**Kick-off: autonomy development quadcopter**

University labs and robotics schools want to test navigation software in flight without first building an aircraft. We will sell them a ready-built quadcopter from our catalogue, about 500 a year. It is a premium product, but cost still counts. The customer adds battery and radio receiver.

**It must carry and connect**
- A forward depth camera, 108 x 18 x 22 mm, with a view clear of the craft to 30° each side and 20° upward.
- An x86 computer module, 66 x 56.5 mm, 5 V, 10 W, 4 A peaks. Its sockets stay reachable.
- A flight controller, downward flow and range sensors, and satellite positioning with a compass. The compass stays at least 80 mm from the craft's motor-current wiring.
- A four-cell 14.8 V pack of up to 320 g, 110 x 36 x 35 mm, with an XT60 connector.
- The customer's receiver, on a flat place of 50 x 30 mm.

**Limits**
- Outline with rotors turning: 420 x 400 mm. Height: 210 mm.
- Take-off mass: 1.4 kg. Thrust: at least twice the take-off weight.
- Only the legs and feet come within 15 mm of the floor.

**Loads**
- 12 N of lift at each rotor.
- The battery at 4 g, 13 N.
- 40 N when the battery is plugged in.
- A 4 g landing on as few as two feet.

**Use**
- Indoors, and outdoors in dry weather up to 35 °C.
- A technician changes propellers with one tool, and legs and arms with hand tools alone.

**Our shop**
We are a small builder of airframes and electronics. We neither stock nor cut carbon fibre, and our moulding press fills no plastic wall under 1 mm.

The designer's answer:

**What the brief means in newtons**

I budget 0.91 kg for the craft. With the 0.32 kg pack it takes off at 1.23 kg, or 12.1 N.
- Hover: 3.0 N a rotor.
- Twice the weight: 6.0 N a rotor.
- Landing: 4 x 12.1 / 2 = 24 N a foot.

**1. Rotor size and spacing**

I choose 152 mm propellers with the motors 214 mm apart across and 190 mm fore and aft, a 286 mm diagonal. The swept outline is 366 x 342 mm, and blade tips pass 14 mm from the nearest fixed part at their own height.
- 203 mm propellers at the same clearance need about 460 mm of width, which is over the limit.
- 178 mm ones fit at 415 mm, but need about 17% more torque for the same thrust.
- 127 mm ones need 20% more ideal power for the same thrust.

**2. Motor against propeller**

For 6 N the disc needs 6^1.5 / √(2 x 1.2 x 0.0181) = 70 W of ideal power. A 2207 motor at 20 A gives 0.11 N m, which is 240 W at 21,000 rpm. That covers a propeller of ordinary efficiency, so I drive directly, without a gearbox. The shaft runs in two 684 bearings. Stators, magnets and bearings are bought; base, bell, flux ring and shaft are turned here.

**3. A frame that insulates**

Plates and arms are routed phenolic laminate: the arms 5 mm, the main plate 4 mm, the thin plates 2 mm. A 3 mm aluminium arm would be stiffer and only some 15% heavier, but it would conduct right under open solder joints. I accept more flex instead.

Each 15 mm wide arm is screwed down 93 mm from its motor. There, through the 3.2 mm hole, 12 N gives 12 x 93 / 49 = 23 MPa, and the landing 46 MPa. The edge of the hole sees about twice as much. Laminate of this kind breaks in bending at about 100 MPa.

Separate arms beat a one-piece cross, because a broken arm does not scrap the centre. A 2 mm clamp plate with press nuts ties the four roots together.

**4. Legs under the motors**

Two 2.5 mm plates hook onto tabs on each arm and are held apart by three aluminium spacers. The feet stand under the motor axes, 214 x 190 mm apart. The lowest sensor is 20.5 mm above the floor.

**5. Battery on top, computer below**

The pack lies on the top plate under two straps. Slung below, its 110 mm would run along nearly the whole 112 mm of the housing, across the fan inlet and the view of both downward sensors.

The computer hangs under the main plate on its carrier board, with a finned heat sink and a 30 mm fan. Its sockets face starboard. The camera is screwed to the front of the same housing. Blades stay 26° above its axis and legs about 70° to the side.

**6. The compass goes up a mast**

On the top plate the receiver board would lie under 40 mm from the power board, and in the battery's place. An 8 mm tube lifts it 100 mm above the power board. Slit aluminium clamps grip the tube at both ends.

**7. Power and heat**

The XT60 feeds a power board on the main plate, and the flight controller sits on a deck above it. A separate converter on the carrier gives 5 V at 5 A for computer, camera and fan.

One speed controller sits on each arm, 55.5 mm from the motor axis and so inside the downwash. Four of them in the stack would put 4 x 4.5 = 18 W under the flight controller. A bent aluminium spreader covers each one. I estimate 9 K/W, a rise of 40 K at 20 A, still to be tested.

The plug's holder is screwed under the top plate and tied to a standoff, so the push of plugging does not reach the wires.

**8. Leads that cannot be swapped dangerously**

The 5.3 V lead has six ways and the battery-voltage lead seven. Motor signals and the serial link have five ways and carry no supply. The carrier's supply and serial leads and those of the two downward sensors pass through two rubber-edged openings in the main plate.

**9. Processes for 500 craft**
- **Routed laminate:** plates, arms and legs. It needs no tooling. Inside corners take the cutter's radius, or a relief where a tab must seat.
- **Injection moulding:** propellers in polycarbonate, 1,000 of each hand, and the two receiver shells in ASA. The press demands a full 1 mm. A wall of 1 mm measured upright would be only 0.86 mm square to the sloping blade at its tail near the hub, so the tail's wall is 1.05 mm square to the blade, at some cost in power. Only the rounded nose and the bevel of the tail are thinner than 1 mm.
- **Rubber moulding:** 2,000 feet.
- **Printed PA12:** housing, sensor tray, speed controller cradles and plug holder. Windows on several sides would need slides in a mould.
- **Turned and milled aluminium:** spacers, standoffs, motor bases and bells, mast clamps and the flight controller's case.
- **Turned steel:** flux rings and motor shafts.
- **Bought:** camera, computer, sensors, fan, connectors, straps and screws.

**Assembly**
1. Build each motor and balance its bell.
2. Fit motor, speed controller, spreader, sleeve, leg and foot to each arm.
3. Screw the arms, clamp plate and standoffs to the main plate, then the mast foot and pillars.
4. Screw the camera to the housing. Plug in the antenna tails, dock the computer on its carrier, lift both into the housing and slide them 1.8 mm to starboard. Add heat sink and tray, then hang the housing.
5. Fit the power board and solder the arm and battery wires while it lies open.
6. Add deck, flight controller, leads, battery plug and top plate.
7. Add mast, receiver and antennas. Propellers go on last, after a check of each motor's direction.

**Service**
- Propeller: one 8 mm nut.
- Leg: six screws and a 2 mm key.
- Arm: the top plate, the deck and the housing come off and the wires are unsoldered. To spare the iron, the power board needs screw terminals for them before release; their room and their hold under vibration have to be worked out.

**Check against the brief**

| Target | Verdict |
|---|---|
| Outline 420 x 400 mm | Met: 366 x 342 |
| Height 210 mm | Met: 184 |
| Take-off mass 1.4 kg | Met on the budget: 1.23 |
| Thrust twice the weight | To be tested; I estimate 9 N a rotor, and 7.4 N at the 60 A limit |
| 12 N at each rotor | Met: 23 MPa in the arm, about 46 at the hole's edge, of about 100 |
| Battery at 4 g | Met: 6.5 x 29 / 33 = about 6 MPa in the top plate at the strap slots, where about 100 breaks it |
| 40 N plugging | To be tested; it loads the top plate hard, and the stress round the holder's screw has first to be worked out |
| 4 g landing on two feet | To be tested; 46 MPa in the arm, but about 90 at the hole's edge, so close to breaking that a thicker or wider arm must be worked out before release |
| Floor clearance 15 mm | Met: 20.5 |
| Camera view | Met: 26° up, about 70° to the side |
| Compass 80 mm from wiring | Met: at least 95 |
| Computer sockets reachable | Met: starboard wall |
| Battery pack and receiver | Met: 116 mm top plate, with the satellite receiver's lead tucked forward of the pack; 62 x 37 mm rear shelf |
| 10 W computer at 35 °C | To be tested |
| Computer's 4 A peaks | To be tested; with camera, fan and telemetry they take nearly all of the converter's 5 A. The spare sockets' 0.5 A would make it 5.5 A, so the carrier needs a larger converter or a switch that sheds those sockets |
| Propellers with one tool | Met |
| Legs with hand tools | Met |
| Arms with hand tools | Missed: needs a soldering iron |
| Cost | Not costed |

**Trade-offs I accept**
- At a stiffness of 8 GPa an arm rises 12 x 93³ / (3 x 8,000 x 156) = 2.6 mm at 12 N. Flight control must be tuned to that.
- The thick blades may cost up to 18% more power than thin ones. The full wall at their tail adds to that, by an amount still to be measured.
- Full throttle would draw 4 x 20 = 80 A through a 60 A plug. The flight controller is therefore set to hold the pack's current to 60 A, so that 80 A lasts only until it reacts, a time still to be measured on the plug; that leaves about 9 x (60 / 80)^(2/3) = 7.4 N a rotor, above the 6.0 N of twice the weight.
- The motor supply has no fuse, because a blown one would drop the craft. A short drops it too and can start a fire, so before release the battery lead needs a fuse that bears full throttle and blows only on a short; its rating, and a place for it in so short a lead, are still to be found.
- The motor and serial leads can still be exchanged at the flight controller. The motor test shows it, but this stays open until one of the two gets a plug with a number of ways that no other lead has.
- The pack itself can lie nearer the compass than the wiring does, so the compass needs a check in flight.
- Nothing is sealed, hence dry weather only.

The model still has the 15 x 5 mm arms, soldered arm wires, the carrier's 5 A converter and five-way plugs on both the motor and serial leads. It also draws the satellite receiver's lead through the pack's place, and it lacks the battery fuse.

design.py (build123d, millimetres) builds the pieces and their assembly, and ends with product, the parts list, where each made piece names the folder of its shop programs. Its other words: bodies: what moves as one, the first standing still; joins: how the copies of a body hold; joints: a tree, each at 0 in the pose drawn; cables: drawn only; order: each copy with the way it comes from, and how far; show: about six seconds of the product at work; carries: the load of its use; yearly: how many are made in a year; spec: the ratings, loads, sizes and flows of such a product; drives: what moves each axis; tools: tool points with their payload; balances: it walks, flies, swims or balances. Part 1 of 3:

FILE: design.py
"""Autonomy development quadcopter: 286 mm wheelbase, depth camera under the nose, computer under the main plate. Nose toward -y, starboard toward -x."""
import functools
import math

from build123d import *


# ---- Layout. On an arm, x runs outward from the motor's axis and z is the height above the floor.
WHEELBASE, MOTOR_X, ARM_ANGLE = 286, 107, 30
MOTOR_Y = math.sqrt((WHEELBASE / 2) ** 2 - MOTOR_X ** 2)
ARM_Z, ARM_T, ARM_W = 65, 5, 15
ARM_TOP = ARM_Z + ARM_T
ROTORS = {"front right": (-1, -1, -8), "rear left": (1, 1, 75), "front left": (1, -1, 55), "rear right": (-1, 1, 12)}  # side in x, side in y, first blade
M3_CLEAR, M25_CLEAR, TAPPING_CLEAR, TAPPING_PILOT = 3.2, 2.7, 2.4, 1.75
ROUTER_R, FINE_R = 1.3, 0.8  # inside corners left by the two cutters

# ---- Arm and leg
ARM_TIP, ARM_ROOT, ARM_MITRE = 15.5, -123.4, 4.3
POST_AT, ROOT_SCREW_AT = -93, -113.5
TAB_AT, TAB_W, TAB_PLAY = -25, 6.4, 0.24  # the play takes up the laminate's scatter
PAD_FROM, PAD_TO, PAD_HALF, PAD_HOLE = -17, 11.4, 12, 7
MOTOR_PCD = 16  # the 16 x 16 mount of 22 mm motors: opposite M3 holes 16 apart
LEG_T, LEG_IN, LEG_EAR_TOP, LEG_HORN_TOP = 2.5, -30.5, 78.5, 74
LEG_GAP_FROM, LEG_GAP_TO, LEG_GAP_FLOOR = -19, 8, 58
LEG_HIP, LEG_KNEE, LEG_SHIN_Z, TOE_R = 53, (-15, 41), 41, 4.6
TOE = (0, 5)
LEG_SCREWS = [TOE, (10, 54.5), (TAB_AT, 74.5)]
LEG_WINDOW = [(-11.5, 50.5, 2), (0.3, 10.5, 2.5), (10, 40.5, 6), (10, 50.5, 2)]
SPACER_D, SPACER_L, THREAD_DEPTH = 5, ARM_W - 0.1, 7  # short, so that the leg plates nip the arm
FOOT_R, FOOT_TOP, FOOT_HALF, FOOT_SQUEEZE = 5, 11, 5.9, 0.4

# ---- Plates
MAIN_T, MAIN_HALF, MAIN_NOSE, MAIN_TAIL = 4, 31, -79, 97
MAIN_Z = ARM_Z - MAIN_T
SLOT_W, SHELF_SLOTS, SHELF_SLOT_Y, SHELF_SLOT_L, CROSS_SLOT = 3, (-23, -10.5, 0, 10.5, 23), 83.5, 18, (64, 32)
MAIN_WINDOW, NOSE_SLOT_Y, NOSE_SLOT, GROMMET_T, GROMMET_LIP = (22, 44, 5), -49, (11, 7, 3), 0.8, 1  # cable ways
THIN_T = 2
CLAMP_SIZE, CLAMP_WINDOW, CLINCH_HOLE = (32, 87), (16, 48), 4.2  # arm clamp plate
POST_H, POST_D, POST_WAIST, POST_END, POST_TAPER = 35, 5.5, 4.2, 6.5, 2
TOP_Z = ARM_TOP + POST_H
TOP_SIZE, TOP_R, HEX_AT, HEX_AF, TOP_HOLE_Y, TOP_HOLE = (61, 116), 8, (11.5, 43), 10.5, 20, 5.5
STRAP_X, STRAP_Y, STRAP_W, STRAP_T = 20.5, 19, 20, 2
STRAP_TAB_AT, STRAP_TAB, SEAM_INSET, SEAM_W = (10, 0), (68, STRAP_W - 0.4), 2, 0.5
STACK_PITCH, STACK_EAR_R, LOWER_PILLAR, UPPER_PILLAR, PILLAR_AF = (50, 45), 3.8, 8, 10, 5.5  # a key reaches the screws beside the flight controller
BOARD_T = 1.6
POWER_SIZE, POWER_T, POWER_Z = (52, 68), 2, ARM_Z + LOWER_PILLAR
BATTERY_LANDS, POWER_TAB = [(-14.5, 28), (-19.2, 36)], (-12.3, 39.5)  # plus and minus, each in line with its pin of the plug, and the corner of the tab under minus
MOTOR_LANDS = [[(sx * x, sy * 30.5) for x in ((4.4, -4.4, 0) if sx < 0 < sy else (17.5, 12, 22.5))] for sx, sy, _ in ROTORS.values()]  # plus, minus, signal
SOCKET_INSET, SOCKET_PITCH, SOCKET_H, GH_PITCH, GH_DEPTH, GH_MOUTH, GH_PROUD = 3.3, 12.2, 4.3, 1.25, 4.1, 2.5, 2.7  # JST GH, side entry
PORT_INSET, TONGUE_PLAY = 3.1, 0.3  # a socket in a wall stands on a tongue of its board, so that plug and latch stand 2.1 out of the wall
FRONT, PORT, REAR, STARBOARD = 0, 90, 180, -90  # the way a socket's mouth faces
POWER_SOCKETS = [(POWER_SIZE[0] / 2 - SOCKET_INSET, y) for y in (12.7, 0.5, -12.2)]
DECK_SIZE, DECK_Z = (52, 86), POWER_Z + POWER_T + UPPER_PILLAR

# ---- Motor
LOBE_R, LOBE_H, BASE_HUB_D, COLUMN_D, COLUMN_TOP, BASE_BORE = 2.8, 4, 12.4, 11, 14.3, 7.8
BEARING_BORE, BEARING_D, BEARING_W, BEARING_RING, SHIELD = 4, 9, 4, 5.6, (7.6, 0.2)  # 684ZZ; shield: diameter, recess
SEAT_D, JOURNAL_D = BEARING_D - 0.006, BEARING_BORE - 0.006  # a light press for the outer rings; the shaft slides in the inner ones
LOWER_BEARING_Z, UPPER_BEARING_Z = 2, COLUMN_TOP - BEARING_W
STATOR_D, STATOR_H, STATOR_Z, STATOR_YOKE_D, TEETH, TOOTH_W, SHOE_T, SLOT_MOUTH = 22, 7, 7, 13.2, 12, 1.6, 0.7, 1.3
COIL_FROM, COIL_TO, COIL_W, COIL_END = 6.9, 10, 3.5, 1.4
POLES, AIR_GAP, MAGNET_W, NOTCH_W = 14, 0.25, 4.3, 4.4
RING_D, RING_BORE, RING_Z, RING_H = 28.5, 26.1, 6, 10
BELL_Z = RING_Z + RING_H
BELL_RIM, BELL_H, BELL_SEAT_D, SPIGOT_BORE, SPIGOT_H, NOTCH_H, GLUE_GAP = 0.7, 3, 13, 24.2, 3, 1, 0.04
SPOKES, SPOKE_W, WINDOW_FROM, WINDOW_TO = 6, 1.6, 6.8, 11.9
SHAFT_D, SHAFT_TOP, SHAFT_THREAD, SHAFT_PRESS = 5, 31.7, 7.2, 0.03  # M5 propeller shaft
COLLAR_D, COLLAR_T, SHAFT_HOLLOW, SHIM_T, CUSHION_H = 6.4, 0.7, (2.2, 8), 0.2, 0.8
LEAD_IN = 0.3

# ---- Propeller, 6 x 3 inch
PROP_D, PROP_PITCH, BLADES = 152, 76, 3
HUB_D, HUB_H, HUB_BORE, HUB_POCKET = 13, 7, 5.1, (4.5, 1.5, 4.5)  # pocket: radius, width, depth
PROP_Z = BELL_Z + BELL_H
BLADE_CAMBER, BLADE_MAX_SLOPE, ROOT_FILLET = 0.04, 0.45, 0.8
BLADE_WALL, BLADE_LAND, BLADE_BEVEL, BLADE_NOSE = 1.05, 0.5, 0.45, 0.5  # the tail's wall, just over the 1 that fills, its land and bevel, the nose's radius
BLADE = [(4, 7.4, 0, 3.3, 3.2), (10, 8.6, 0.2, 3.3, 2.4), (20, 12, 0.5, 3.3, 1.7), (30, 13.6, 1.2, 3.5, 1.4), (40, 13.2, 2, 3.6, 1.25), (50, 11.2, 2.5, 3.5, 1.15),
         (60, 8.6, 2.2, 3.2, 1.1), (69, 6, 1.2, 2.8, 1.1), (PROP_D / 2, 3.6, 0, 2.4, 1.05)]  # radius, width, lead, height, thickness

# ---- Speed controller
ESC_AT, ESC_SIZE, ESC_T, ESC_LIFT = -55.5, (30, 14), 1.2, 1.5  # under the sleeve
CRADLE_WALL, CRADLE_PLAY, CRADLE_SKIRT, LEDGE_AT, LEDGE_RELIEF = 0.8, 0.2, 3, 11, (27, 5)  # the relief clears two capacitors under the board
CRADLE_L = ESC_SIZE[0] + 2 * (CRADLE_PLAY + CRADLE_WALL)
ESC_LINER, ESC_Z = (CRADLE_L, ARM_W, 0.25), ARM_TOP + ESC_LIFT
ESC_WIRE_X, ESC_WIRE_Y, ESC_BRIDGE_X = 13, 4.4, (1.6, 6.6)  # bridge: its high and low transistors
SLEEVE_L, SLEEVE_T, SLEEVE_TOP = 33, 0.5, 76.5
SPREADER_L, SPREADER_T, SPREADER_R, GAP_PAD, FILM = 21, 0.6, 0.6, (9, 13, 2.5), (*ESC_SIZE, 0.2)  # under the sleeve
SPREADER_HALF, FILM_Z = ESC_SIZE[1] / 2 + CRADLE_PLAY + CRADLE_WALL, SLEEVE_TOP - SPREADER_T - FILM[2]

# ---- Mast and puck
MAST_Y, MAST_D, MAST_WALL, MAST_PLAY = -64.3, 8, 1, 0.1
MAST_PITCH, MAST_LOBE_R, MAST_BASE_T, MAST_HUB_D, MAST_SINK = 20, 3.6, 2.5, 15, 6.8
SOCKET_D, BAND_D, EAR_W, EAR_H, EAR_REACH, EAR_SCREW_AT, SLIT_W, SLIT_SAW, SLIT_REACH = 10, 10.6, 8, 6, 10, 6.9, 1.5, 20, 2.8  # the jaws stay apart on the thinnest tube
FOOT_H, FOOT_EAR_Z, FOOT_SOCKET, FOOT_COVE = 17, 13, 13, 1.5
HEAD_TOP, HEAD_H, HEAD_EAR_Z, HEAD_SOCKET, HEAD_DISC_D, HEAD_DISC_T, HEAD_FLARE = 169, 22, 14, 15, 28, 1.6, 4
PUCK_PAD_T = 1
PUCK_Z, PUCK_D, PUCK_WALL, PUCK_BELOW, PUCK_ABOVE = HEAD_TOP + PUCK_PAD_T, 49.5, 1.4, 6, 7.5
PUCK_SEAM = PUCK_Z + PUCK_BELOW
PUCK_SCREW_R, PUCK_SCREW_ANGLES, PUCK_LENS_ANGLES, LENS_W, LENS_SPAN = 18, (30, 150, 270), (210, 330), 3, (-2.5, 5.4)
DIMPLE_AT, DIMPLE_D, DIMPLE_DEPTH = (0, 18), 4.5, 0.3
GPS_D, GPS_FLAT, GPS_T, GPS_Z, PATCH = 42.6, 13.5, 1, -1, (25, 25, 4)  # heights from the seam
PATCH_FEED, PATCH_PIN, FEED_HOLE = (0, 2.5), (0.8, 2.4), 1  # the pin's place, its diameter and length, and its plated hole
LENS_AT, LENS_PROUD, LENS_RELIEF, LENS_PLAY = 21.7, 0.5, 0.5, 0.2
GPS_LEAD_D, BUSH_NECK, BUSH_SQUEEZE = 4, 5.4, 0.3
GPS_SOCKET_Y, SH_PLUG_END, SH_AXIS = 7.5, 4.6, 1.5  # JST SH, side entry, under the board
BOSS_D, BOSS_WELL, BOSS_FLOOR, BOSS_PILOT, DRAFT = 4.4, 4.6, 1.1, 4.9, 1

# ---- Flight controller
FC_PAD = (36, 72, 2)
FC_Z = DECK_Z + THIN_T + FC_PAD[2]
FC_SIZE, FC_H, FC_R, FC_WALL, FC_SEAM = (44, 85), 12.4, 4, 1.4, 3.1
FC_BOARD, FC_BOARD_T, FC_SCREW_PITCH = (40, 81), 1.2, (32, 56)
CASE_CORNER, CASE_EDGE, CASE_THREAD, CASE_WELL, COVER_LUG, BASE_LUG = 2.1, 1, 4.6, 5.2, 5, 7.2
FC_CARD_Y, FC_SIDE_SOCKET, IMU_SOCKET = -17.2, (PORT_INSET - FC_SIZE[0] / 2, 11.2), (-11.8, 18.5)
FC_PORTS = [(180, -FC_CARD_Y, 13, 5.8), (180, 0, 11, 4.8),  # facing, place, width, height: microSD card with room for a nail, USB type C flush with the wall,
            (180, -FC_SIDE_SOCKET[1], 8.6, 5.8), (0, 0, 36.8, 5.8), (270, 0, 36.4, 5.8), (90, 0, 19, 5.8)]  # one latching socket and three rows of them
FC_PORT_SOCKETS = [(FC_SIZE[0] / 2 - PORT_INSET, k * SOCKET_PITCH) for k in (1, 0, -1)]
FC_FRONT_SOCKETS = [(x, PORT_INSET - FC_SIZE[1] / 2) for x in (-13.3, 0, 13.3)]
FC_REAR_SOCKETS = [(x, FC_SIZE[1] / 2 - PORT_INSET) for x in (-5, 4.5)]
IMU_AT, IMU_SIZE, IMU_T, WEIGHT_T, IMU_FOAM_T = (3, 20), 16, 1.8, 1, 2

# ---- Housing under the main plate
HOUSE_TAIL, HOUSE_NOSE, HOUSE_FLARE, HOUSE_WING, HOUSE_Z, HOUSE_WALL, SIDE_WALL = 44, -68, (-28, -54), 42, 33, 2.5, 1.5
HOUSE_SCREWS = [(s * x, y) for s in (-1, 1) for x, y in ((27.5, 29), (27.5, -29), (23, -63))]
TRAY_SCREWS = [(s * x, y) for s in (-1, 1) for x, y in ((8, 39), (35, -60))]
TRAY_Z, TRAY_TAIL, LID_T, INSERT_L, HOUSE_BOSS_D = 27, 16, 1.5, 4, 7
PORT_H, PORTS = 6.6, [(17, 12.4), (-2, 11), (-19, 9.8)]  # latching sockets: place, width
USB_Y, HDMI_Y, JACK_Y, SOCKET_Z, JACK_Z, SIDE_SLOT = 17, -2, -17, 44, 40, (-19, 46.5, 13, 1.6)  # slot: place, height above the floor, length, width
USB_SHELL, HDMI_SHELL, JACK_NOSE, OVERHANG, WINDOW_PLAY = (14, 6.6), 0.5, (8.6, 6.8), 1.5, 0.4  # the sockets overhang their board and end 0.25 behind the wall's face
USB_RELIEF, JACK_RELIEF = (19, 4), (1.4, 7.6)  # notches beside the windows of the USB socket and the jack
USB_PLUG, USB_C_PLUG = (12, 4.5), (8.3, 2.5)  # USB types A and C
PLUG_GRIP = 0.03
SMA_Y, SMA_Z, SMA_D, SMA_PITCH, SMA_AF, ANTENNA_DROOP = 36.5, 38.5, 6.35, 0.706, 8, 10  # SMA, 1/4-36
CARRIER_SIZE, CARRIER_Z, STACK_GAP, COMPUTER_SIZE, COMPUTER_PITCH = (56, 68), 52, 3, (56.5, 66), (34, 58)
COMPUTER_X, COMPUTER_SLIDE = -1, 1.8  # both boards go up into the housing together, then slide their sockets into the wall
CARRIER_SOCKETS, CARRIER_FAN, CARRIER_RADIO = [(-6.6, 4), (6.2, 4)], (0, -30.4), (0, 21)
DOCK_X, DOCK_PINS, DOCK_PITCH = 20, 100, 0.5  # the UP Core's docking connector
DOCK_L = DOCK_PINS / 2 * DOCK_PITCH + 2
DOCK_SOCKET, DOCK_BASE, DOCK_TONGUE = (5.8, DOCK_L, 2.1), (4.6, DOCK_L, 0.8), (2.2, DOCK_L - 1.6, 2.3)  # 0.5 pitch pair, mated as high as the spacers
COAX_AT, COAX_D, COAX_PLUG_D, COAX_H, COAX_AXIS, COAX_TAIL = (-8, 30), 2, 2.9, (0.4, 1.3, 2.4), 1.6, 3  # U.FL; heights of the socket's base and ring and of the mated plug
CARRIER_PORT_X, COMPUTER_PORT_X = PORT_INSET - MAIN_HALF, COMPUTER_X - COMPUTER_SIZE[0] / 2 - OVERHANG
COMPUTER_TOP = CARRIER_Z - STACK_GAP
COMPUTER_Z = COMPUTER_TOP - BOARD_T
SINK_X, SINK_SIZE, SINK_TOP, SINK_BASE, SINK_H, FIN_T, FINS, SINK_SCREW_Y = 7, (39, 64), 45.5, 4.5, 9.5, 1.6, (3.9, 7.6, 11.3, 15, 18.7), 17
CHIP, THERMAL_T = 17, 1
FAN_AT, FAN, FAN_H, FAN_PITCH, FAN_HOLE = (SINK_X, -4), 30, 6, 24, 2.4  # the fan's plain holes are the pilots of ST2.9 screws
RANGE_AT, RANGE_PITCH, RANGE_D, RANGE_Z, RANGE_EAR_Y = (14, -56), 18, 17.6, 20.5, 12.5
FLOW_AT, FLOW_HOOD, FLOW_PITCH = (-15, -45), (16, 14, 2.4), 15
SENSOR_SEAT = 34  # top of the sensors' bosses
CAMERA, CAMERA_Z, CAMERA_SCREW_X, CAMERA_PLUG_L = (108, 18, 22), 49, 36, 15
CAMERA_EYES, PROJECTOR_X = (-33.7, -12.5, 41.3), -21.8

# ---- Battery plug
PLUG_AT, PLUG_LEAN, PLUG = (-38.6, 32, 112), 15, (8.2, 16, 16)  # XT60
HOLDER_WALL, HOLDER_GAP, HOLDER_H, SADDLE_R, SADDLE_AT, TIE_W, TIE_T = 1.2, 0.2, 13, 3.4, (2.2, 243), 2.5, 0.9
JAW_AT, JAW, HOLDER_SCREW, GRIP_GROOVES = (-27.8, 34), (10.4, 20), (-26.8, 35), (-4, -7, -10)

UP = (Align.CENTER, Align.CENTER, Align.MIN)
DOWN = (Align.CENTER, Align.CENTER, Align.MAX)
FLIP = Rot(180, 0, 0)


def arm_place(sx, sy):
    return Location((sx * MOTOR_X, sy * MOTOR_Y, 0), (0, 0, sx * sy * ARM_ANGLE + (180 if sx < 0 else 0)))


def square(a, b, centre=(0, 0)):
    return [(centre[0] + sx * a / 2, centre[1] + sy * b / 2) for sx in (-1, 1) for sy in (-1, 1)]


def polar(radius, angle):
    return radius * math.cos(math.radians(angle)), radius * math.sin(math.radians(angle))


ARMS = [arm_place(sx, sy) for sx, sy, _ in ROTORS.values()]
POSTS = [tuple((arm * Pos(POST_AT, 0)).position)[:2] for arm in ARMS]
ROOT_SCREWS = [tuple((arm * Pos(ROOT_SCREW_AT, 0)).position)[:2] for arm in ARMS]
MOTOR_SCREWS = [polar(MOTOR_PCD / 2, 45 + 90 * k) for k in range(4)]
STACK_SCREWS = square(*STACK_PITCH)
MAST_SCREWS = square(MAST_PITCH, MAST_PITCH, (0, MAST_Y))
PUCK_SCREWS = [polar(PUCK_SCREW_R, a) for a in PUCK_SCREW_ANGLES]
SOUND_HOLES = [polar(15.4, 195 + 14 * k) for k in range(-2, 3)]  # under the buzzer
FC_SCREWS = square(*FC_SCREW_PITCH)
COMPUTER_SCREWS = square(*COMPUTER_PITCH, (COMPUTER_X, 0))
SINK_SCREWS = [(SINK_X, s * SINK_SCREW_Y) for s in (-1, 1)]
FAN_SCREWS = square(FAN_PITCH, FAN_PITCH, FAN_AT)
RANGE_EYES = [(RANGE_AT[0] + s * RANGE_PITCH / 2, RANGE_AT[1]) for s in (-1, 1)]
RANGE_SCREWS = [(x, y + RANGE_EAR_Y) for x, y in RANGE_EYES]
FLOW_SCREWS = [(FLOW_AT[0] + s * FLOW_PITCH / 2, FLOW_AT[1]) for s in (-1, 1)]


def outline(corners):
    """A polygon of corners (x, y) or (x, y, radius)."""
    with BuildSketch() as sketch:
        with BuildLine():
            Polyline([c[:2] for c in corners], close=True)
        make_face()
        for x, y, radius in (c for c in corners if len(c) > 2 and c[2]):
            fillet(sketch.vertices().sort_by_distance((x, y, 0))[0], radius)
    face = sketch.face()
    return face if face.normal_at().Z > 0 else -face


def both_sides(half, across="x"):
    """The corners of a symmetric outline from those of one half."""
    other = [(-c[0], *c[1:]) if across == "x" else (c[0], -c[1], *c[2:]) for c in reversed(half) if c[across == "y"]]
    return half + other


def reliefs(corners, radius):
    """Dog-bone reliefs for square inside corners (x, y, way in x, way in y), so that a tab seats."""
    step = 0.69 * radius
    with Locations([(x + a * step, y + b * step) for x, y, a, b in corners]):
        Circle(radius, mode=Mode.SUBTRACT)


def holes(places, diameter):
    with Locations(places):
        Circle(diameter / 2, mode=Mode.SUBTRACT)


def turned(corners, mode=Mode.ADD):
    """Revolves a profile of (radius, z) about the z axis."""
    with BuildSketch(Plane.XZ) as section:
        add(outline(corners))
    revolve(section.sketch, Axis.Z, mode=mode)


def pegs(places, diameter, z_from, z_to, mode=Mode.ADD):
    with Locations([(x, y, min(z_from, z_to)) for x, y in places]):
        Cylinder(diameter / 2, abs(z_to - z_from), align=UP, mode=mode)


def cored(places, diameter, z_from, z_to, mode=Mode.ADD):
    """Moulded bosses and pilot holes, which narrow from z_from on."""
    with BuildSketch(Plane.XY.offset(z_from)) as sketch:
        with Locations(places):
            Circle(diameter / 2)
    extrude(sketch.sketch, z_to - z_from, taper=0.6, mode=mode)


# ---------------------------------------------------------------- Airframe

def make_arm():
    side, out = ARM_W / 2, ARM_W / 2 + LEG_T
    tab_from, tab_to = TAB_AT - TAB_W / 2, TAB_AT + TAB_W / 2
    half = [(ARM_ROOT, 0, 2), (ARM_ROOT + ARM_MITRE, side, 1), (tab_from, side), (tab_from, out), (tab_to, out), (tab_to, side), (PAD_FROM, side, 2),
            (PAD_FROM + 9, PAD_HALF, 3), (0, PAD_HALF, 3), (LEG_GAP_TO, out, 3), (PAD_TO, out), (PAD_TO, side), (ARM_TIP, side)]
    with BuildPart() as arm:
        with BuildSketch():
            add(outline(both_sides(half, "y")))
            reliefs([(x, s * side, way, s) for s in (-1, 1) for x, way in ((tab_from, -1), (tab_to, 1), (PAD_TO, 1))], ROUTER_R)
            holes([*MOTOR_SCREWS, (POST_AT, 0), (ROOT_SCREW_AT, 0)], M3_CLEAR)
            holes([(0, 0)], PAD_HOLE)
        extrude(amount=ARM_T)
    return arm.part


def make_leg_plate():
    """Lies flat: x along the arm, y the height."""
    low, high, notch = ARM_Z - TAB_PLAY / 2, ARM_TOP + TAB_PLAY / 2, PAD_TO + TAB_PLAY / 2
    mortise = TAB_W + TAB_PLAY
    with BuildPart() as plate:
        with BuildSketch():
            with BuildLine():
                toe = CenterArc(TOE, TOE_R, 196, 148)
                Polyline(toe @ 1, (ARM_TIP, LEG_SHIN_Z), (ARM_TIP, LEG_HORN_TOP), (LEG_GAP_TO, LEG_HORN_TOP), (LEG_GAP_TO, high), (notch, high), (notch, low), (LEG_GAP_TO, low),
                         (LEG_GAP_TO, LEG_GAP_FLOOR), (LEG_GAP_FROM, LEG_GAP_FLOOR), (LEG_GAP_FROM, LEG_EAR_TOP), (LEG_IN, LEG_EAR_TOP), (LEG_IN, LEG_HIP), LEG_KNEE, toe @ 0)
            make_face()
            for x, y, radius in ((ARM_TIP, LEG_SHIN_Z, 10), (ARM_TIP, LEG_HORN_TOP, 3), (LEG_GAP_TO, LEG_HORN_TOP, 1), (LEG_GAP_TO, LEG_GAP_FLOOR, 2), (LEG_GAP_FROM, LEG_GAP_FLOOR, 3),
                                 (LEG_GAP_FROM, LEG_EAR_TOP, 3), (LEG_IN, LEG_EAR_TOP, 3), (LEG_IN, LEG_HIP, 5), (*LEG_KNEE, 5)):
                fillet(vertices().sort_by_distance((x, y, 0))[0], radius)
            add(outline(LEG_WINDOW), mode=Mode.SUBTRACT)
            with Locations((TAB_AT, (low + high) / 2)):
                Rectangle(mortise, high - low, mode=Mode.SUBTRACT)
            reliefs([(x, y, a, b) for x, a in ((TAB_AT - mortise / 2, 1), (TAB_AT + mortise / 2, -1), (notch, -1)) for y, b in ((low, 1), (high, -1))], FINE_R)
            holes(LEG_SCREWS, M3_CLEAR)
        extrude(amount=LEG_T)
    return plate.part


def spacer_profile():
    r = SPACER_D / 2
    return [(r - LEAD_IN, 0), (r, LEAD_IN), (r, SPACER_L - LEAD_IN), (r - LEAD_IN, SPACER_L)]


def make_leg_spacer():
    with BuildPart() as spacer:
        turned([(0, 0), *spacer_profile(), (0, SPACER_L)])
        Hole(2.5 / 2)
        for z_from, z_to in ((0, THREAD_DEPTH), (SPACER_L - THREAD_DEPTH, SPACER_L)):
            pegs([(0, 0)], 3, z_from, z_to, Mode.SUBTRACT)
    return spacer.part


def make_foot():
    """Rubber block round the toe spacer, squeezed between the leg plates."""
    with BuildPart() as foot:
        with BuildSketch():
            with BuildLine():
                toe = CenterArc((0, 0), FOOT_R, 190, 160)
                Polyline(toe @ 1, (FOOT_HALF, FOOT_TOP - TOE[1]), (-FOOT_HALF, FOOT_TOP - TOE[1]), toe @ 0)
            make_face()
            fillet(vertices().group_by(Axis.Y)[-1], 1.5)
            holes([(0, 0)], SPACER_D - FOOT_SQUEEZE)
        extrude(amount=ARM_W / 2 + FOOT_SQUEEZE, both=True)
    return foot.part


def make_main_plate():
    with BuildPart() as plate:
        with BuildSketch():
            add(outline(both_sides([(MAIN_HALF, MAIN_NOSE, 6), (MAIN_HALF, MAIN_TAIL - 4, 2), (MAIN_HALF - 4, MAIN_TAIL, 2)])))
            with Locations([(x, SHELF_SLOT_Y) for x in SHELF_SLOTS]):
                SlotOverall(SHELF_SLOT_L, SLOT_W, rotation=90, mode=Mode.SUBTRACT)
            with Locations((0, CROSS_SLOT[0])):
                SlotOverall(CROSS_SLOT[1], SLOT_W, mode=Mode.SUBTRACT)
            with Locations((0, NOSE_SLOT_Y)):
                RectangleRounded(*NOSE_SLOT, mode=Mode.SUBTRACT)
            RectangleRounded(*MAIN_WINDOW, mode=Mode.SUBTRACT)
            holes(POSTS + ROOT_SCREWS + STACK_SCREWS + HOUSE_SCREWS, M3_CLEAR)
        extrude(amount=MAIN_T)
        with Locations([Pos(x, y) * FLIP for x, y in MAST_SCREWS]):
            CounterSinkHole(M3_CLEAR / 2, MAST_SINK / 2, counter_sink_angle=90)  # for ISO 10642 M3
    return plate.part


def make_clamp_plate():
    with BuildPart() as plate:
        with BuildSketch():
            RectangleRounded(*CLAMP_SIZE, 5)
            RectangleRounded(*CLAMP_WINDOW, 5, mode=Mode.SUBTRACT)
            holes(ROOT_SCREWS, CLINCH_HOLE)
        extrude(amount=THIN_T)
    return plate.part


def stack_plate(plan, size, thickness):
    """A plate with an ear on each pillar."""
    with BuildPart() as plate:
        with BuildSketch():
            add(plan)
            with Locations(STACK_SCREWS):
                Circle(STACK_EAR_R)
            fillet([v for v in vertices() if abs(abs(v.X) - size[0] / 2) < 0.01 and abs(abs(v.Y) - STACK_PITCH[1] / 2) < STACK_EAR_R], 1.5)
            holes(STACK_SCREWS, M3_CLEAR)
        extrude(amount=thickness)
    return plate.part


def make_deck():
    return stack_plate(RectangleRounded(*DECK_SIZE, 6), DECK_SIZE, THIN_T)


def grommet(width, length, radius):
    with BuildPart() as channel:
        for z, height, lip in ((-GROMMET_T, GROMMET_T, GROMMET_LIP), (0, MAIN_T, 0), (MAIN_T, GROMMET_T, GROMMET_LIP)):
            with BuildSketch(Plane.XY.offset(z)):
                RectangleRounded(width + 2 * lip, length + 2 * lip, radius + lip)
                RectangleRounded(width - 2 * GROMMET_T, length - 2 * GROMMET_T, radius - GROMMET_T, mode=Mode.SUBTRACT)
            extrude(amount=height)
    return channel.part


def make_window_grommet():
    return grommet(*MAIN_WINDOW)


def make_nose_grommet():
    return grommet(*NOSE_SLOT)


def make_top_plate():
    with BuildPart() as plate:
        with BuildSketch():
            RectangleRounded(*TOP_SIZE, TOP_R)
            with Locations(square(2 * HEX_AT[0], 2 * HEX_AT[1])):
                add(outline([(*polar(HEX_AF / math.sqrt(3), 30 + 60 * k), ROUTER_R) for k in range(6)]), mode=Mode.SUBTRACT)
            with Locations(square(2 * STRAP_X, 2 * STRAP_Y)):
                SlotOverall(STRAP_W + SLOT_W, SLOT_W, rotation=90, mode=Mode.SUBTRACT)
            holes([(0, TOP_HOLE_Y), (0, -TOP_HOLE_Y)], TOP_HOLE)
            holes([*POSTS, HOLDER_SCREW], M3_CLEAR)
        extrude(amount=THIN_T)
    return plate.part


def post_profile():
    r, waist = POST_D / 2, POST_WAIST / 2
    half = [(r - LEAD_IN, 0), (r, LEAD_IN), (r, POST_END), (waist, POST_END + POST_TAPER)]
    return half + [(x, POST_H - z) for x, z in reversed(half)]


def make_bay_standoff():
    with BuildPart() as post:
        turned([(0, 0), *post_profile(), (0, POST_H)])
        for end, way in ((0, 1), (POST_H, -1)):
            pegs([(0, 0)], 3, end, end + way * THREAD_DEPTH, Mode.SUBTRACT)
            pegs([(0, 0)], 2.5, end, end + way * (THREAD_DEPTH + 1.5), Mode.SUBTRACT)
    return post.part


# ---------------------------------------------------------------- Motor and propeller

def base_bore():
    seat, land, low = SEAT_D / 2, BASE_BORE / 2, LOWER_BEARING_Z + BEARING_W
    return [(seat + LEAD_IN, COLUMN_TOP), (seat, COLUMN_TOP - LEAD_IN), (seat, UPPER_BEARING_Z), (land, UPPER_BEARING_Z), (land, low), (seat, low), (seat, LEAD_IN), (seat + LEAD_IN, 0)]


def base_column():
    r = (COLUMN_D - GLUE_GAP) / 2
    return [(r - LEAD_IN, COLUMN_TOP), (r, COLUMN_TOP - LEAD_IN), (r, STATOR_Z), (BASE_HUB_D / 2, STATOR_Z), (BASE_HUB_D / 2, LOBE_H)]


def lobed(hub_d, reach, lobe_r, blend):
    """A hub with four round-ended lobes on the diagonals."""
    with BuildSketch() as sketch:
        Circle(hub_d / 2)
        for angle in (45, 135):
            SlotCenterToCenter(2 * reach, 2 * lobe_r, rotation=angle)
        fillet([v for v in sketch.vertices() if abs(math.hypot(v.X, v.Y) - hub_d / 2) < 0.01 and min(abs(v.X), abs(v.Y)) > 0.01], blend)
    return sketch.face()


def make_motor_base():
    with BuildPart() as base:
        extrude(lobed(BASE_HUB_D + 2, MOTOR_PCD / 2, LOBE_R, 1.6), LOBE_H)
        turned([(0, COLUMN_TOP), *base_column(), (0, LOBE_H)])
        turned([(0, COLUMN_TOP), *base_bore(), (0, 0)], Mode.SUBTRACT)
        pegs(MOTOR_SCREWS, 3, 0, LOBE_H, Mode.SUBTRACT)
    return base.part


def bell_window():
    with BuildSketch() as sketch:
        Circle(WINDOW_TO)
        Circle(WINDOW_FROM, mode=Mode.SUBTRACT)
        apex = SPOKE_W / 2 / math.sin(math.pi / SPOKES)
        add(outline([(apex, 0), *((apex + x, y) for x, y in (polar(RING_D, s * 180 / SPOKES) for s in (-1, 1)))]), mode=Mode.INTERSECT)
        fillet(sketch.vertices(), ROUTER_R)
    return sketch.face()


def make_bell():
    """Origin on the shoulder that the flux ring meets. The teeth of its spigot space the magnets."""
    spigot = (RING_BORE - GLUE_GAP) / 2
    with BuildPart() as bell:
        turned([(SHAFT_D / 2 + LEAD_IN, 0), (SPIGOT_BORE / 2, 0), (SPIGOT_BORE / 2, -SPIGOT_H), (spigot - LEAD_IN, -SPIGOT_H), (spigot, LEAD_IN - SPIGOT_H), (spigot, 0), (RING_D / 2, 0),
                (RING_D / 2, BELL_RIM), (BELL_SEAT_D / 2, BELL_H), (SHAFT_D / 2, BELL_H), (SHAFT_D / 2, LEAD_IN)])
        with BuildSketch():
            with PolarLocations(0, SPOKES):
                add(bell_window())
        extrude(amount=BELL_H, mode=Mode.SUBTRACT)
        with BuildSketch(Plane.XY.offset(-SPIGOT_H)):
            with PolarLocations(RING_BORE / 2, POLES):
                Rectangle(4, NOTCH_W)
        extrude(amount=NOTCH_H, mode=Mode.SUBTRACT)
    return bell.part


def make_flux_ring():
    r, bore, edge = RING_D / 2, RING_BORE / 2, LEAD_IN
    with BuildPart() as ring:
        turned([(bore, 2 * edge), (bore + edge, 0), (r - edge, 0), (r, edge), (r, RING_H), (bore + edge, RING_H), (bore, RING_H - edge)])
    return ring.part


def shaft_profile(stock=0):
    """From the lower end up; stock is left for grinding on the journal and the bell's seat."""
    journal, seat, r, collar = JOURNAL_D / 2 + stock, (SHAFT_D + SHAFT_PRESS) / 2 + stock, SHAFT_D / 2, BELL_Z - COLLAR_T
    return [(journal - LEAD_IN, LOWER_BEARING_Z), (journal, LOWER_BEARING_Z + LEAD_IN), (journal, collar), (COLLAR_D / 2, collar), (COLLAR_D / 2, BELL_Z), (seat, BELL_Z),
            (seat, PROP_Z - LEAD_IN), (r, PROP_Z), (r, SHAFT_TOP - 0.5), (r - 0.5, SHAFT_TOP)]


def make_motor_shaft():
    with BuildPart() as shaft:
        turned([(0, LOWER_BEARING_Z), *shaft_profile(), (0, SHAFT_TOP)])
        pegs([(0, 0)], SHAFT_HOLLOW[0], SHAFT_TOP - SHAFT_HOLLOW[1], SHAFT_TOP, Mode.SUBTRACT)
        pegs([(0, 0)], 2.5, LOWER_BEARING_Z, LOWER_BEARING_Z + 5.5, Mode.SUBTRACT)
        pegs([(0, 0)], 2.05, LOWER_BEARING_Z, LOWER_BEARING_Z + 7, Mode.SUBTRACT)
    return shaft.part


def make_stator():
    with BuildPart() as stator:
        with BuildSketch():
            Circle(STATOR_D / 2)
            Circle(STATOR_D / 2 - SHOE_T, mode=Mode.SUBTRACT)
            with PolarLocations(STATOR_D / 2, TEETH, 180 / TEETH):
                Rectangle(3, SLOT_MOUTH, mode=Mode.SUBTRACT)
            with PolarLocations((STATOR_D + COLUMN_D) / 4, TEETH):
                Rectangle((STATOR_D - COLUMN_D) / 2 - SHOE_T, TOOTH_W)
            Circle(STATOR_YOKE_D / 2)
            holes([(0, 0)], COLUMN_D)
        extrude(amount=STATOR_H)
    return stator.part


def make_winding():
    with BuildPart() as winding:
        with BuildSketch([Plane.YZ.rotated((0, 0, 360 / TEETH * k)).offset(COIL_FROM) for k in range(TEETH)]):
            with Locations((0, STATOR_H / 2)):
                RectangleRounded(COIL_W, STATOR_H + 2 * COIL_END, 1.3)
                Rectangle(TOOTH_W, STATOR_H, mode=Mode.SUBTRACT)
        extrude(amount=COIL_TO - COIL_FROM)
        turned([(8, -COIL_END - 0.4), (9, -COIL_END - 0.4), (9, -COIL_END + 0.4), (8, -COIL_END + 0.4)])
    return winding.part


def make_magnet():
    with BuildPart() as magnet:
        with BuildSketch():
            Circle((RING_BORE - GLUE_GAP) / 2)
            Circle(STATOR_D / 2 + AIR_GAP, mode=Mode.SUBTRACT)
            Rectangle(RING_D, MAGNET_W, align=(Align.MIN, Align.CENTER), mode=Mode.INTERSECT)
        extrude(amount=STATOR_H)
    return magnet.part


def blade_slope(radius):
    return min(PROP_PITCH / (2 * math.pi * radius), BLADE_MAX_SLOPE)


def blade_point(row, across, hand, depth=0):
    """A point of a blade's aerofoil: across runs from -0.5 (trailing edge) to 0.5 (nose); depth is measured up from the camber line."""
    radius, width, lead, height, _ = row
    slope = blade_slope(radius)
    return Vector(radius, hand * (lead + across * width), height + across * width * slope + BLADE_CAMBER * width * (1 - 4 * across ** 2) + depth)


def aerofoil(row, hand):
    """A round nose, thickest a third of the way back, and a tail that is bevelled down to its land."""
    radius, width, _, _, thickness = row
    steps, body, skin = [k / 10 for k in range(-10, 11)], 1 - BLADE_BEVEL / width, []
    for t in steps:
        across = 0.5 - body * t ** 2
        wall = BLADE_WALL * math.hypot(1, blade_slope(radius) - 8 * BLADE_CAMBER * across)  # measured upright, so that it is full square to the blade
        depth = wall * math.tanh(abs(t) * math.sqrt(8 * BLADE_NOSE * body * width) / BLADE_WALL) + 2.6 * (thickness - BLADE_WALL) * abs(t) * (1 - t ** 2)
        skin.append(blade_point(row, across, hand, math.copysign(depth / 2, t)))
    with BuildLine() as section:
        add(Edge.make_spline(skin, parameters=steps))
        Polyline(skin[-1], *(blade_point(row, -0.5, hand, side * BLADE_LAND / 2) for side in (1, -1)), skin[0])
    return section.wire()


def propeller(hand):
    """hand: 1 turns anticlockwise from above, -1 clockwise. At full throttle, 21,000 rpm, a blade pulls 190 N, 11 MPa in its filleted root."""
    sections = [aerofoil(row, hand) for row in BLADE]
    blade = Solid.make_loft(sections)
    with BuildPart() as prop:
        turned([(0, 0), (HUB_D / 2, 0), (HUB_D / 2 - 0.1, HUB_H), (0, HUB_H)])
        with PolarLocations(0, BLADES):
            add(blade)
        fillet([e for e in prop.faces().filter_by(GeomType.CONE).edges() if 0.1 < (e @ 0.5).Z < HUB_H - 0.1 and e.geom_type != GeomType.LINE], ROOT_FILLET)
        Hole(HUB_BORE / 2)
        extrude(hub_pockets(), HUB_POCKET[2], dir=(0, 0, 1), taper=DRAFT, mode=Mode.SUBTRACT)
    return prop.part


def hub_pockets():
    with BuildSketch() as sketch:
        for k in range(BLADES):
            SlotArc(CenterArc((0, 0), HUB_POCKET[0], 360 / BLADES * k + 35, 50, mode=Mode.PRIVATE), HUB_POCKET[1])
    return sketch.sketch


def make_propeller_ccw():
    return propeller(1)


def make_propeller_cw():
    return propeller(-1)


def make_speed_controller():
    with BuildPart() as board:
        with BuildSketch():
            RectangleRounded(*ESC_SIZE, 1)
        extrude(amount=ESC_T)
    return board.part


def pad(width, length, thickness):
    with BuildPart() as piece:
        with BuildSketch():
            RectangleRounded(width, length, 1)
        extrude(amount=thickness)
    return piece.part


def make_speed_controller_liner():
    """Adhesive on both faces."""
    return pad(*ESC_LINER)


def make_gap_pad():
    """Soft, 5 W/m K; squeezed 0.4 between the transistors and the spreader's film."""
    return pad(*GAP_PAD)


def make_spreader_film():
    """Silicone on glass cloth, 1.6 W/m K, 4 kV. Lines the heat spreader's roof and runs 4.5 past each end, over the solder joints."""
    return pad(*FILM)


def spreader_section(inset=0):
    side = SPREADER_HALF + SPREADER_T - inset
    return outline(both_sides([(side, ARM_Z), (side, SLEEVE_TOP - inset, SPREADER_R + SPREADER_T - inset)]))


def make_heat_spreader():
    """Straddles cradle and arm in the downwash. With the five wires it sheds the 4.5 W of a steady 20 A at about 9 K/W."""
    with BuildPart() as spreader:
        with BuildSketch(Plane.YZ):
            add(spreader_section())
            add(spreader_section(SPREADER_T), mode=Mode.SUBTRACT)
        extrude(amount=SPREADER_L / 2, both=True)
    return spreader.part


def make_speed_controller_cradle():
    """Carries the board on two ledges. Its walls stand between the board's edges and the heat spreader, which seats on them between four shoulders; their skirts straddle the arm."""
    floor, hem, skirt = ARM_TOP + ESC_LINER[2], ARM_TOP - CRADLE_SKIRT, ARM_W / 2 + CRADLE_PLAY
    length, width = (size + 2 * CRADLE_PLAY for size in ESC_SIZE)
    with BuildPart() as cradle:
        with BuildSketch(Plane.YZ):
            add(spreader_section())
            split(bisect_by=Plane.XZ.offset(-hem), keep=Keep.BOTTOM)
            add(outline(both_sides([(skirt + LEAD_IN, hem), (skirt, hem + LEAD_IN), (skirt, floor)])), mode=Mode.SUBTRACT)
        extrude(amount=CRADLE_L / 2, both=True)
        with Locations((0, 0, hem)):
            Box(SPREADER_L + 2 * CRADLE_PLAY, 2 * ARM_W, SLEEVE_TOP - hem, align=UP, mode=Mode.SUBTRACT)
        with BuildSketch(Plane.YZ):  # the spreader's seat
            add(spreader_section(SPREADER_T))
            split(bisect_by=Plane.XZ.offset(-floor), keep=Keep.BOTTOM)
        extrude(amount=SPREADER_L / 2 + CRADLE_PLAY, both=True)
        for z, plan in ((floor, (2 * LEDGE_AT, width)), (floor, LEDGE_RELIEF), (ESC_Z, (length, width)), (ESC_Z + ESC_T - CRADLE_PLAY, (CRADLE_L, width))):
            with Locations((0, 0, z)):
                Box(*plan, SLEEVE_TOP - z, align=UP, mode=Mode.SUBTRACT)
    return cradle.part


def make_sleeve():
    """Cloth tape wound round the arm, the cradle and the heat spreader."""
    inside = spreader_section()
    with BuildPart() as sleeve:
        with BuildSketch(Plane.YZ):
            add(inside)
            offset(amount=SLEEVE_T)
            add(inside, mode=Mode.SUBTRACT)
        extrude(amount=SLEEVE_L / 2, both=True)
    return sleeve.part


# ---------------------------------------------------------------- Mast and puck

def make_mast():
    with BuildPart() as mast:
        Cylinder(MAST_D / 2, (HEAD_TOP - HEAD_H + HEAD_SOCKET) - (ARM_Z + FOOT_H - FOOT_SOCKET), align=UP)
        Hole(MAST_D / 2 - MAST_WALL)
    return mast.part


def clamp_band():
    """The band round a mast socket with its ear, seen along the mast."""
    with BuildSketch() as sketch:
        Circle(BAND_D / 2)
        Rectangle(EAR_W, EAR_REACH, align=(Align.CENTER, Align.MAX))
        fillet(sketch.vertices().group_by(Axis.Y)[1], 2.1)
        fillet(sketch.vertices().group_by(Axis.Y)[0], 1)
    return sketch.face()


def mast_clamp(top, ear_z, depth):
    """Ear, socket, slit and screw hole at the open end of the mast foot and head."""
    extrude(Pos(0, 0, ear_z - EAR_H / 2) * clamp_band(), EAR_H)
    bore = (MAST_D + MAST_PLAY) / 2
    turned([(0, top), (bore + LEAD_IN, top), (bore, top - LEAD_IN), (bore, top - depth), (0, top - depth)], Mode.SUBTRACT)
    with BuildSketch(Plane.YZ) as slit:
        with Locations((-SLIT_SAW / 2 - SLIT_REACH, ear_z + SLIT_SAW / 2)):
            SlotCenterToCenter(SLIT_SAW, SLIT_SAW, rotation=90)
    extrude(slit.sketch, SLIT_W / 2, both=True, mode=Mode.SUBTRACT)
    for diameter, way in ((M25_CLEAR, -1), (2.5, 1)):
        with Locations(Pos(0, -EAR_SCREW_AT, ear_z) * Rot(0, 90 * way, 0)):
            Cylinder(diameter / 2, EAR_W, align=UP, mode=Mode.SUBTRACT)


def make_mast_foot():
    with BuildPart() as foot:
        extrude(lobed(MAST_HUB_D, MAST_PITCH / math.sqrt(2), MAST_LOBE_R, 3), MAST_BASE_T)
        turned([(0, 0), (MAST_HUB_D / 2 - 0.5, 0), (MAST_HUB_D / 2 - 0.5, MAST_BASE_T), (SOCKET_D / 2, MAST_BASE_T, FOOT_COVE), (SOCKET_D / 2, FOOT_H), (0, FOOT_H)])
        mast_clamp(FOOT_H, FOOT_EAR_Z, FOOT_SOCKET)
        pegs(square(MAST_PITCH, MAST_PITCH), M3_CLEAR, 0, MAST_BASE_T, Mode.SUBTRACT)
    return foot.part


def make_mast_head():
    """Drawn disc down, like the foot."""
    with BuildPart() as head:
        turned([(0, 0), (HEAD_DISC_D / 2, 0), (HEAD_DISC_D / 2, HEAD_DISC_T), (SOCKET_D / 2, HEAD_DISC_T, HEAD_FLARE), (SOCKET_D / 2, HEAD_H), (0, HEAD_H)])
        mast_clamp(HEAD_H, HEAD_EAR_Z, HEAD_SOCKET)
    return head.part


def make_puck_pad():
    with BuildPart() as piece:
        Cylinder(HEAD_DISC_D / 2 - 1, PUCK_PAD_T, align=UP)
    return piece.part


@functools.cache
def puck_body(inset=0):
    """The whole puck about its seam, or the room inside it."""
    r, top, bottom = PUCK_D / 2 - inset, PUCK_ABOVE - inset, inset - PUCK_BELOW
    with BuildPart() as body:
        turned([(0, bottom), (14.5 - inset * 0.15, bottom, 6 - inset), (r - 0.1, bottom + 3 - inset * 0.25, 3.4 - inset), (r, 0),
                (r - 0.1, top - 2.3 + inset * 0.15, 5.8 - inset), (8, top, 50 - inset), (0, top)])
    return body.part

def puck_notches():
    """The openings in the seam for the two lenses and the lead."""
    with BuildPart() as notches:
        for reach, z_from, z_to in ((4, LENS_SPAN[0] - LENS_PLAY, 0), (PUCK_D / 2 - LENS_AT, 0, PUCK_ABOVE)):
            with Locations([Rot(0, 0, a) * Pos(PUCK_D / 2, 0, z_from) for a in PUCK_LENS_ANGLES]):
                Box(2 * reach, LENS_W + 2 * LENS_PLAY, z_to - z_from, align=UP)
        with Locations((0, PUCK_D / 2, 0)):
            Cylinder((BUSH_NECK - BUSH_SQUEEZE) / 2, 8, rotation=(90, 0, 0))
    return notches.part


def boss_roots(shell, reach):
    """The edges in which a shell's bosses meet its inside, within reach of their screws."""
    room = puck_body(PUCK_WALL).shell()
    near = [e for e in shell.edges() if abs((e @ 0.5).Z) > 0.5 and min(math.dist(tuple(e @ 0.5)[:2], at) for at in PUCK_SCREWS) < reach]
    return [e for e in near if all(room.distance_to(e @ t) < 0.001 for t in (0.1, 0.5, 0.9))]


def make_puck_top():
    inner = PUCK_D / 2 - PUCK_WALL
    with BuildPart() as shell:
        add(puck_body())
        split(bisect_by=Plane.XY, keep=Keep.TOP)
        add(puck_body(PUCK_WALL), mode=Mode.SUBTRACT)
        with BuildPart():
            cored(PUCK_SCREWS, BOSS_D + 0.2, PUCK_ABOVE, GPS_Z + GPS_T)
            for middle, width, z_from, z_to in ((inner - 0.2, 2, 5, 0), (inner - 0.7, 1.1, 0.5, -1)):  # six ribs locate it in the bottom shell
                with BuildSketch(Plane.XY.offset(z_from)):
                    with Locations([Rot(0, 0, a + s * 30) * Pos(middle - 0.1, 0) for a in PUCK_SCREW_ANGLES for s in (-1, 1)]):
                        Rectangle(width, 0.95 + width / 8)
                extrude(amount=z_to - z_from, taper=DRAFT)
            add(puck_body(PUCK_WALL / 2), mode=Mode.INTERSECT)
        fillet(boss_roots(shell, 2.5), 0.5)
        with BuildPart(mode=Mode.SUBTRACT) as pilots:
            cored(PUCK_SCREWS, TAPPING_PILOT + 0.05, 0, BOSS_PILOT)
            fillet(pilots.edges().group_by(Axis.Z)[-1], 0.4)
        add(puck_notches(), mode=Mode.SUBTRACT)
        with BuildPart(mode=Mode.SUBTRACT):
            pegs([DIMPLE_AT], DIMPLE_D, 0, PUCK_ABOVE)
            add(puck_body(DIMPLE_DEPTH), mode=Mode.SUBTRACT)
    return shell.part


def puck_wells():
    with BuildPart() as wells:
        pegs(PUCK_SCREWS, BOSS_WELL, -PUCK_BELOW, GPS_Z - BOSS_FLOOR)
        fillet(wells.edges().group_by(Axis.Z)[-1], 0.2)
    return wells.part


def make_puck_bottom():
    with BuildPart() as shell:
        add(puck_body())
        split(bisect_by=Plane.XY, keep=Keep.BOTTOM)
        add(puck_body(PUCK_WALL), mode=Mode.SUBTRACT)
        with BuildPart():
            with BuildSketch(Plane.XY.offset(-PUCK_BELOW)):  # bosses, joined to the wall
                with PolarLocations(PUCK_SCREW_R + 3, len(PUCK_SCREWS), PUCK_SCREW_ANGLES[0]):
                    SlotCenterToCenter(6, BOSS_WELL + 2.2)
            extrude(amount=PUCK_BELOW + GPS_Z, taper=DRAFT)
            add(puck_body(PUCK_WALL / 2), mode=Mode.INTERSECT)
        fillet(boss_roots(shell, 6.5), 0.35)
        add(puck_wells(), mode=Mode.SUBTRACT)
        pegs(PUCK_SCREWS, TAPPING_CLEAR, -PUCK_BELOW, 0, Mode.SUBTRACT)
        pegs(SOUND_HOLES, 2.2, -PUCK_BELOW, GPS_Z, Mode.SUBTRACT)
        add(puck_notches(), mode=Mode.SUBTRACT)
    return shell.part


def make_puck_lens():
    """Safety button to starboard, status light to port. Its flange lies behind the wall; the step under it clears the board's edge through the switch's stroke."""
    corner = (Align.MIN, Align.CENTER, Align.MIN)
    with BuildPart() as lens:
        with Locations((LENS_AT + LENS_RELIEF, 0, LENS_SPAN[0])):
            Box(5, LENS_W, LENS_SPAN[1] - LENS_SPAN[0], align=corner)
        add(puck_body(-LENS_PROUD), mode=Mode.INTERSECT)
        with Locations((LENS_AT, 0, GPS_Z + GPS_T + LENS_PLAY)):
            Box(1.3, LENS_W + 2, 1.6, align=corner)
    return lens.part


def make_gps_board():
    with BuildPart() as board:
        with BuildSketch():
            Circle(GPS_D / 2)
            split(bisect_by=Plane.XZ.offset(-GPS_FLAT), keep=Keep.TOP)
            holes(PUCK_SCREWS, TAPPING_CLEAR)
            holes([PATCH_FEED], FEED_HOLE)
        extrude(amount=GPS_T)
    return board.part


def make_patch_antenna():
    """Sticks on the board's ground plane by its own tape; its pin goes through the board."""
    with BuildPart() as patch:
        add(pad(*PATCH))
        pegs([PATCH_FEED], PATCH_PIN[0], -PATCH_PIN[1], 0)
    return patch.part


def make_lead_bush():
    """Strain relief of the puck's lead, along z from the puck's rim."""
    bore = GPS_LEAD_D / 2
    with BuildPart() as bush:
        turned([(bore, -3.2), (3.1, -3.2), (3.1, -2.4), (BUSH_NECK / 2, -2.4), (BUSH_NECK / 2, 0), (3.5, 0), (3, 4.5), (bore, 4.5)])
    return bush.part


# ---------------------------------------------------------------- Flight controller and boards

def case_room(lug_d=0):
    """The room inside the case, with a lug from the wall for each screw."""
    with BuildSketch() as sketch:
        room = RectangleRounded(*(s - 2 * FC_WALL for s in FC_SIZE), FC_R - FC_WALL)
        if lug_d:
            with Locations([(x + math.copysign(5, x), y) for x, y in FC_SCREWS]):
                SlotCenterToCenter(10, lug_d, mode=Mode.SUBTRACT)
            fillet([v for v in sketch.vertices() if v.X ** 2 > (room.width / 2 - 0.01) ** 2 and abs(abs(v.Y) - FC_SCREW_PITCH[1] / 2) < lug_d], CASE_CORNER)
    return sketch.face()


def case_port(facing, place, width):
    with BuildSketch() as sketch:
        with Locations(Rot(0, 0, facing) * Pos(FC_SIZE[facing % 180 > 0] / 2 - FC_WALL / 2, place)):
            RectangleRounded(FC_WALL + 2 * CASE_CORNER + 0.2, width, CASE_CORNER)
    return sketch.face()


def make_controller_cover():
    with BuildPart() as cover:
        with BuildSketch(Plane.XY.offset(FC_SEAM)):
            RectangleRounded(*FC_SIZE, FC_R)
        extrude(amount=FC_H - FC_SEAM)
        fillet(cover.edges().group_by(Axis.Z)[-1], CASE_EDGE)
        extrude(Pos(0, 0, FC_SEAM) * case_room(), FC_BOARD_T, mode=Mode.SUBTRACT)
        extrude(Pos(0, 0, FC_SEAM) * case_room(COVER_LUG), FC_H - FC_SEAM - FC_WALL, mode=Mode.SUBTRACT)
        for facing, place, width, height in FC_PORTS:
            extrude(Pos(0, 0, FC_SEAM) * case_port(facing, place, width), height, mode=Mode.SUBTRACT)
        for diameter, depth in ((2.5, CASE_THREAD), (2.05, CASE_THREAD + 1)):
            pegs(FC_SCREWS, diameter, FC_SEAM, FC_SEAM + FC_BOARD_T + depth, Mode.SUBTRACT)
    return cover.part


def make_controller_base():
    with BuildPart() as base:
        with BuildSketch():
            RectangleRounded(*FC_SIZE, FC_R)
            holes(FC_SCREWS, M25_CLEAR)
        extrude(amount=FC_SEAM)
        extrude(Pos(0, 0, FC_WALL) * case_room(BASE_LUG), FC_SEAM, mode=Mode.SUBTRACT)
        pegs(FC_SCREWS, CASE_WELL, 0, FC_SEAM - BOSS_FLOOR, Mode.SUBTRACT)
    return base.part


def make_socket(ways):
    """JST GH, side entry; its mouth faces -y."""
    width = (ways - 1) * GH_PITCH + 4.5
    with BuildPart() as socket:
        with Locations((0, -GH_MOUTH, 0)):
            Box(width, GH_DEPTH, SOCKET_H, align=(Align.CENTER, Align.MIN, Align.MIN))
        add(make_plug(ways, PLUG_GRIP), mode=Mode.SUBTRACT)
    return socket.part


def make_plug(ways, under=0):
    """Lies in its socket; the latch on top is its key."""
    with BuildPart() as plug:
        with Locations((0, -GH_MOUTH - GH_PROUD, SOCKET_H / 2 - 1.5)):
            Box((ways - 1) * GH_PITCH + 2.5 - under, GH_PROUD + 3, 2.4, align=(Align.CENTER, Align.MIN, Align.MIN))
            Box(3, GH_PROUD + 2, 3.1, align=(Align.CENTER, Align.MIN, Align.MIN))
    return plug.part


def board(size, thickness, screws, middle=0, ports=()):
    """A tongue reaches into each port (facing, place, width, the wall's outer face)."""
    with BuildPart() as piece:
        with BuildSketch():
            with Locations((middle, 0)):
                RectangleRounded(*size, 1.5)
            for facing, place, width, face in ports:
                end, half = Rot(0, 0, facing) * Pos(face, place), width / 2 - TONGUE_PLAY
                with Locations(end):
                    Rectangle(5, 2 * half, align=(Align.MAX, Align.CENTER))
                fillet([vertices().sort_by_distance((end * Pos(-2, s * half)).position)[0] for s in (-1, 1)], 0.5)
            holes(screws, M25_CLEAR)
        extrude(amount=thickness)
    return piece.part


def make_controller_board():
    return board(FC_BOARD, FC_BOARD_T, FC_SCREWS, ports=[(facing, place, width, FC_SIZE[facing % 180 > 0] / 2) for facing, place, width, _ in FC_PORTS[1:]])


def make_power_board():
    (x, y), (tab_x, tab_y) = (s / 2 for s in POWER_SIZE), POWER_TAB
    plan = outline([(-x, -y, 2.5), (x, -y, 2.5), (x, y, 2.5), (tab_x, y, 1), (tab_x, tab_y, 0.6), (-x, tab_y, 0.6)])
    return stack_plate(plan, POWER_SIZE, POWER_T)


def make_carrier_board():
    return board(CARRIER_SIZE, BOARD_T, COMPUTER_SCREWS, COMPUTER_X, [(180, -y, width, MAIN_HALF) for y, width in PORTS])


def make_controller_pad():
    return pad(*FC_PAD)


def make_inertial_cushion():
    return pad(IMU_SIZE, IMU_SIZE, IMU_FOAM_T)


def make_inertial_weight():
    return pad(IMU_SIZE, IMU_SIZE, WEIGHT_T)


def make_thermal_pad():
    return pad(CHIP, CHIP, THERMAL_T)


# ---------------------------------------------------------------- Computer housing

def housing_plan(inset=0, tail=HOUSE_TAIL):
    side, wing = MAIN_HALF - inset, HOUSE_WING - inset
    return outline(both_sides([(wing, HOUSE_NOSE + inset, 8 - inset), (wing, HOUSE_FLARE[1] - inset * 0.2, 12 - inset), (side, HOUSE_FLARE[0] - inset * 0.2, 20 + inset), (side, tail - inset, 3 - inset)]))
